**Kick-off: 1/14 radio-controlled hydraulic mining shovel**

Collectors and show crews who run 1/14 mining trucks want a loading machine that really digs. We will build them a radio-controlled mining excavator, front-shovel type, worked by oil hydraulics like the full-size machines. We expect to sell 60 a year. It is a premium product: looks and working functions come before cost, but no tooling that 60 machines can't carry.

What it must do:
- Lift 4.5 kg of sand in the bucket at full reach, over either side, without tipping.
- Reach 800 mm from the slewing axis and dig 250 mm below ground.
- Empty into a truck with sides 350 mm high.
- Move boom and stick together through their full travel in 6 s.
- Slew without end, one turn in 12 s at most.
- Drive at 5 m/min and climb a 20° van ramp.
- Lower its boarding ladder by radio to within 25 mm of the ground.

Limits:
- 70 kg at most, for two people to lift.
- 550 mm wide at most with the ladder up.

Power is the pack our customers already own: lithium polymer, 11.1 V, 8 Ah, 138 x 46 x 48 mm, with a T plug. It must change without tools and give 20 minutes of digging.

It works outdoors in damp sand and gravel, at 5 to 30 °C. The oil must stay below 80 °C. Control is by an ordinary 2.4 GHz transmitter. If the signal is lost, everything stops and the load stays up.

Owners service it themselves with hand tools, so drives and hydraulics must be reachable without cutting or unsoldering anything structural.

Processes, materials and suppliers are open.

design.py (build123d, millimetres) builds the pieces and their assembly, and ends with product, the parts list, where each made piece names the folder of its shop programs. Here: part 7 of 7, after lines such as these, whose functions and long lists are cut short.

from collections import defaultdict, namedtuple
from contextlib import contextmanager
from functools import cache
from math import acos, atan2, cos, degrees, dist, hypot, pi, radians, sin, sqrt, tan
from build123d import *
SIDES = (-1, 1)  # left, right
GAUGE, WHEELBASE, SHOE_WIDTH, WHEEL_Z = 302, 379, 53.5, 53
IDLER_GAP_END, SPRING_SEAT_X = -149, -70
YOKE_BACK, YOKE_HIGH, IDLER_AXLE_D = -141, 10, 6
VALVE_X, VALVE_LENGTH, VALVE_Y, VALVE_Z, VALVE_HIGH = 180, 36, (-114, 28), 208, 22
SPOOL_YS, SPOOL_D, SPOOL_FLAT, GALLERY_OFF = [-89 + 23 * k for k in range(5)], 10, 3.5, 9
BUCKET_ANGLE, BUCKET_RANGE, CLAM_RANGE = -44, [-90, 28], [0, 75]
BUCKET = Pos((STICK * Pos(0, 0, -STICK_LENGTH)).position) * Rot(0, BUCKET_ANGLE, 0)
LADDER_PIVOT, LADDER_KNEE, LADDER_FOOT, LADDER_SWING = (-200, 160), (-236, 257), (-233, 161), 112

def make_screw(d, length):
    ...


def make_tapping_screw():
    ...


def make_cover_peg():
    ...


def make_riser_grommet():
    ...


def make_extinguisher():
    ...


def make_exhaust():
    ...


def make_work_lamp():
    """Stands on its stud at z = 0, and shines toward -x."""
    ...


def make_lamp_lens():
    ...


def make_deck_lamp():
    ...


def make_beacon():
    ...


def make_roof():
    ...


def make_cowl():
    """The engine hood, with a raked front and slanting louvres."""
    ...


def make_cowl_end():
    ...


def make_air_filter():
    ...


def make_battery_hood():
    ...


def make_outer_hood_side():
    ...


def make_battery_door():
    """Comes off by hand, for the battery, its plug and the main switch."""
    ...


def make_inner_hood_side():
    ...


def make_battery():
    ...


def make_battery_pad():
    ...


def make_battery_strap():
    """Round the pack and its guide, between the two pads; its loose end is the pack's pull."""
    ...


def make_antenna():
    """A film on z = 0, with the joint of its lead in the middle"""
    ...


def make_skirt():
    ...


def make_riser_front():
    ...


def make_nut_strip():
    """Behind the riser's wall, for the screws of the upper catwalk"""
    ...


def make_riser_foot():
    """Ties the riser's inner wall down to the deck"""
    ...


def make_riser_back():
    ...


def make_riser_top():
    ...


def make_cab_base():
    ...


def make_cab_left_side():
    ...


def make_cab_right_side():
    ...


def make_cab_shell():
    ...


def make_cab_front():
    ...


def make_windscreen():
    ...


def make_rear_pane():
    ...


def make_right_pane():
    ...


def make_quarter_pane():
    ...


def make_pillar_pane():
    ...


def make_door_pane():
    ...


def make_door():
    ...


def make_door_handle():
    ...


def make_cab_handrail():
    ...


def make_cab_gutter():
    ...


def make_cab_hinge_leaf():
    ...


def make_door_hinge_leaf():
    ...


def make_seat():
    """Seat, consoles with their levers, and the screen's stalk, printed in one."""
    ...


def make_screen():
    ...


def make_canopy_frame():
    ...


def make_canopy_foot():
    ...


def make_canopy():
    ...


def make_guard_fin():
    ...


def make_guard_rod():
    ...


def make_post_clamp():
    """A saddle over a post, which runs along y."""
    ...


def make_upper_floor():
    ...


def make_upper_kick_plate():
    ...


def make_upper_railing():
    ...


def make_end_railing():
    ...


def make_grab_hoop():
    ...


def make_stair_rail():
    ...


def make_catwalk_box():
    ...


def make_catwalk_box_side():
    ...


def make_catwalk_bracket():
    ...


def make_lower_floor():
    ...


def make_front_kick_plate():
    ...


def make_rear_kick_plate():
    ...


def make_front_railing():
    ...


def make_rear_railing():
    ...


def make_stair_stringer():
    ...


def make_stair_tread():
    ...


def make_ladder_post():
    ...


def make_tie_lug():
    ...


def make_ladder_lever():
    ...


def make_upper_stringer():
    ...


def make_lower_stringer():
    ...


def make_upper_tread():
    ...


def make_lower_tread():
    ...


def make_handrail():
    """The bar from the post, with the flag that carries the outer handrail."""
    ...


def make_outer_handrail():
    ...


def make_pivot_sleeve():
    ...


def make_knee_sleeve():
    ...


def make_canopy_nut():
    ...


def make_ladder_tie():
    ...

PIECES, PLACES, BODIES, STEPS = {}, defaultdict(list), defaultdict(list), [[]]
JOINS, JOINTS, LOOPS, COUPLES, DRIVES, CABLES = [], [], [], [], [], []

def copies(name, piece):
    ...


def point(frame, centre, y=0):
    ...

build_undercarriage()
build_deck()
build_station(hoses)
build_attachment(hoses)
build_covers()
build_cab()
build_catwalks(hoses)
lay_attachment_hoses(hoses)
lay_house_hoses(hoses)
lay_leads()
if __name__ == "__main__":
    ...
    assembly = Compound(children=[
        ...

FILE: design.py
        *copies("Battery hood", make_battery_hood()),  # Battery hood
        *copies("Outer hood side", make_outer_hood_side()),  # Outer hood side
        *copies("Inner hood side", make_inner_hood_side()),  # Inner hood side
        *copies("Battery", make_battery()),  # Battery
        *copies("Cover peg", make_cover_peg()),  # Cover peg
        *copies("Battery pad", make_battery_pad()),  # Battery pad
        *copies("Battery strap", make_battery_strap()),  # Battery strap
        *copies("Battery door", make_battery_door()),  # Battery door
        *copies("Deck lamp", make_deck_lamp()),  # Deck lamp
        *copies("Roof", make_roof()),  # Roof
        *copies("Cowl end", make_cowl_end()),  # Cowl end
        *copies("Cowl", make_cowl()),  # Cowl
        *copies("Air filter", make_air_filter()),  # Air filter
        *copies("Beacon", make_beacon()),  # Beacon
        *copies("Extinguisher", make_extinguisher()),  # Extinguisher
        *copies("Exhaust", make_exhaust()),  # Exhaust
        *copies("Work lamp", make_work_lamp()),  # Work lamp
        *copies("Lamp lens", make_lamp_lens()),  # Lamp lens
        *copies("Riser front", make_riser_front()),  # Riser front
        *copies("Riser back", make_riser_back()),  # Riser back
        *copies("Riser top", make_riser_top()),  # Riser top
        *copies("Skirt", make_skirt()),  # Skirt
        *copies("Nut strip", make_nut_strip()),  # Nut strip
        *copies("Riser foot", make_riser_foot()),  # Riser foot
        *copies("Riser grommet", make_riser_grommet()),  # Riser grommet
        *copies("Seat", make_seat()),  # Seat
        *copies("Tapping screw", make_tapping_screw()),  # Tapping screw
        *copies("Screen", make_screen()),  # Screen
        *copies("Antenna", make_antenna()),  # Antenna
        *copies("Cab base", make_cab_base()),  # Cab base
        *copies("Cab shell", make_cab_shell()),  # Cab shell
        *copies("Cab front", make_cab_front()),  # Cab front
        *copies("Cab left side", make_cab_left_side()),  # Cab left side
        *copies("Cab right side", make_cab_right_side()),  # Cab right side
        *copies("Door", make_door()),  # Door
        *copies("Cab hinge leaf", make_cab_hinge_leaf()),  # Cab hinge leaf
        *copies("Door hinge leaf", make_door_hinge_leaf()),  # Door hinge leaf
        *copies("Quarter pane", make_quarter_pane()),  # Quarter pane
        *copies("Pillar pane", make_pillar_pane()),  # Pillar pane
        *copies("Door pane", make_door_pane()),  # Door pane
        *copies("Door handle", make_door_handle()),  # Door handle
        *copies("Cab handrail", make_cab_handrail()),  # Cab handrail
        *copies("Cab gutter", make_cab_gutter()),  # Cab gutter
        *copies("Right pane", make_right_pane()),  # Right pane
        *copies("Windscreen", make_windscreen()),  # Windscreen
        *copies("Rear pane", make_rear_pane()),  # Rear pane
        *copies("Canopy foot", make_canopy_foot()),  # Canopy foot
        *copies("Canopy frame", make_canopy_frame()),  # Canopy frame
        *copies("Guard fin", make_guard_fin()),  # Guard fin
        *copies("Guard rod", make_guard_rod()),  # Guard rod
        *copies("Canopy", make_canopy()),  # Canopy
        *copies("Canopy nut", make_canopy_nut()),  # Canopy nut
        *copies("Screw M2.5x5", make_screw(2.5, 5)),  # Screw M2.5x5
        *copies("Lower floor", make_lower_floor()),  # Lower floor
        *copies("Front kick plate", make_front_kick_plate()),  # Front kick plate
        *copies("Rear kick plate", make_rear_kick_plate()),  # Rear kick plate
        *copies("Tie lug", make_tie_lug()),  # Tie lug
        *copies("Stair stringer", make_stair_stringer()),  # Stair stringer
        *copies("Stair tread", make_stair_tread()),  # Stair tread
        *copies("Stair rail", make_stair_rail()),  # Stair rail
        *copies("Ladder post", make_ladder_post()),  # Ladder post
        *copies("Front railing", make_front_railing()),  # Front railing
        *copies("Post clamp", make_post_clamp()),  # Post clamp
        *copies("Screw M1.6x6", make_screw(1.6, 6)),  # Screw M1.6x6
        *copies("Rear railing", make_rear_railing()),  # Rear railing
        *copies("Upper floor", make_upper_floor()),  # Upper floor
        *copies("Upper kick plate", make_upper_kick_plate()),  # Upper kick plate
        *copies("Catwalk bracket", make_catwalk_bracket()),  # Catwalk bracket
        *copies("Catwalk box", make_catwalk_box()),  # Catwalk box
        *copies("Catwalk box side", make_catwalk_box_side()),  # Catwalk box side
        *copies("Grab hoop", make_grab_hoop()),  # Grab hoop
        *copies("Upper railing", make_upper_railing()),  # Upper railing
        *copies("End railing", make_end_railing()),  # End railing
        *copies("Screw M2x5", make_screw(2, 5)),  # Screw M2x5
        *copies("Upper stringer", make_upper_stringer()),  # Upper stringer
        *copies("Upper tread", make_upper_tread()),  # Upper tread
        *copies("Ladder lever", make_ladder_lever()),  # Ladder lever
        *copies("Lower stringer", make_lower_stringer()),  # Lower stringer
        *copies("Lower tread", make_lower_tread()),  # Lower tread
        *copies("Pivot sleeve", make_pivot_sleeve()),  # Pivot sleeve
        *copies("Handrail", make_handrail()),  # Handrail
        *copies("Outer handrail", make_outer_handrail()),  # Outer handrail
        *copies("Knee sleeve", make_knee_sleeve()),  # Knee sleeve
        *copies("Ladder tie", make_ladder_tie()),  # Ladder tie
    ])

    product = {
        "name": "RC hydraulic mining shovel 1/14",
        "yearly": 60,
        "pieces": {name: PIECES[name] for name in PLACES},
        "bodies": dict(BODIES),
        "joins": JOINS,
        "joints": JOINTS,
        "stops": [{"joint": "bucket", "at": BUCKET_RANGE[0], "between": ["Tip stop-1", "Left stick half-1"]},
                  {"joint": "bucket", "at": BUCKET_RANGE[1], "between": ["Bucket lug-1", "Left stick half-1"]}],
        "loops": LOOPS,
        "couples": COUPLES,
        "drives": DRIVES,
        "tools": [{"on": "Clam floor-1", "at": list(point(BUCKET, (-120, -50))), "payload_kg": 4.5}],
        "digs": [copy for body in ("clam", "bucket") for copy in BODIES[body]],
        "springs": [{"copy": f"Idler spring-{k + 1}", "from": [f"{hand} yoke", [YOKE_BACK, s * GAUGE / 2, WHEEL_Z]], "to": ["undercarriage", [SPRING_SEAT_X, s * GAUGE / 2, WHEEL_Z]]}
                    for k, (s, hand) in enumerate(zip(SIDES, ("left", "right")))],
        # 11.1 V, 60 A: battery, plug, main fuse, main switch (it cuts every drive), fuse box; 46 A with every load at its rating, 58 A with all at their peaks
        #   20 A fuse and 2.5 mm2 to each pump controller: the pumps' motors, 14 A each at the relief pressure
        #   10 A fuse and 1 mm2 to each drive controller, 0.75 mm2 onward: the slew motor, 4 A (6 peak), and through the 15 A slip ring and a plug each the two travel motors, 5 A (9 peak)
        #   7.5 A fuse and 0.75 mm2 to the regulator; 1 A fuse to the light board and the cooler's fan
        #   the light board feeds the travel brakes, 2 W each, through the slip ring's two thin ways while the receiver's serial signal drives a track; without current their springs shut them
        #   each brake has a two-pole plug behind the belly cover, small enough for the leads' holes
        # 6 V, 10 A: regulator to receiver; from the receiver's sockets to the five valve servos, and the signals of the controllers and the light board
        #   the backup pack is plugged into the receiver, and takes over when the regulator gives nothing
        #   a coaxial lead from each of the receiver's two U.FL sockets, through the riser's grommets, to its antenna in the cab
        # 5 V, 0.5 A: from the light board's keyed sockets to work, deck and boom lamps, beacons, screen and oil probe; supply, receiver, probe, travel brakes and lamps each have a plug of another series
        # Oil, 4 MPa and 5 at most, 2.2 l/min: tank, suction filters, two pumps, five valves, nine cylinders; the valves' and the relief valve's oil goes back through the cooler
        #   the boom's lines pass the balance valve, the ladder's its limiter, the bucket's and the clam's the shock valve, which drains to the tank at 4.5 MPa and fills the other side from there
        #   the transmitter sets the pumps' speed by how far the valves are open, and stops them with all shut: digging takes about 1.1 l/min or 75 W, and warms the oil by under 40 K
        "cables": CABLES,
        "order": STEPS[0],
        "show": [
            {"move": {"stick": 40, "bucket": -22, "boom": 4, "left track": 120, "right track": 120, "stick valve": 50, "bucket valve": -50}, "seconds": 1.5},
            {"move": {"boom": 28, "bucket": -15, "stick valve": 0, "boom valve": 50}, "seconds": 1.5},
            {"move": {"slew": 70, "stick": 60, "bucket": -50, "boom valve": 0, "bucket valve": 0}, "seconds": 1.5},
            {"move": {"clam": 75, "clam valve": 50}, "seconds": 1},
            {"move": {"slew": 0, "boom": 0, "stick": 0, "bucket": 0, "clam": 0, "clam valve": 0}, "seconds": 2},
            {"move": {"ladder": LADDER_SWING, "ladder valve": 50}, "seconds": 1.5},
        ],
        "spec": {"grams": 66000, "volts": 11.1,
                 "loads": [{"in": "Tank-1", "bar": 0.2}, {"in": "Valve block-1", "bar": 50}, {"in": "Boom tube-1", "bar": 50}],
                 "flows": [{"of": "oil", "bar": 50, "in": [VALVE_X - GALLERY_OFF, VALVE_Y[1] - 8, VALVE_Z], "out": [VALVE_X, SPOOL_YS[4], VALVE_Z + SPOOL_D / 2 + 1],
                            "open": {"boom valve": 50}, "shut": {"boom valve": 0}, "bore": 1}]},
    }
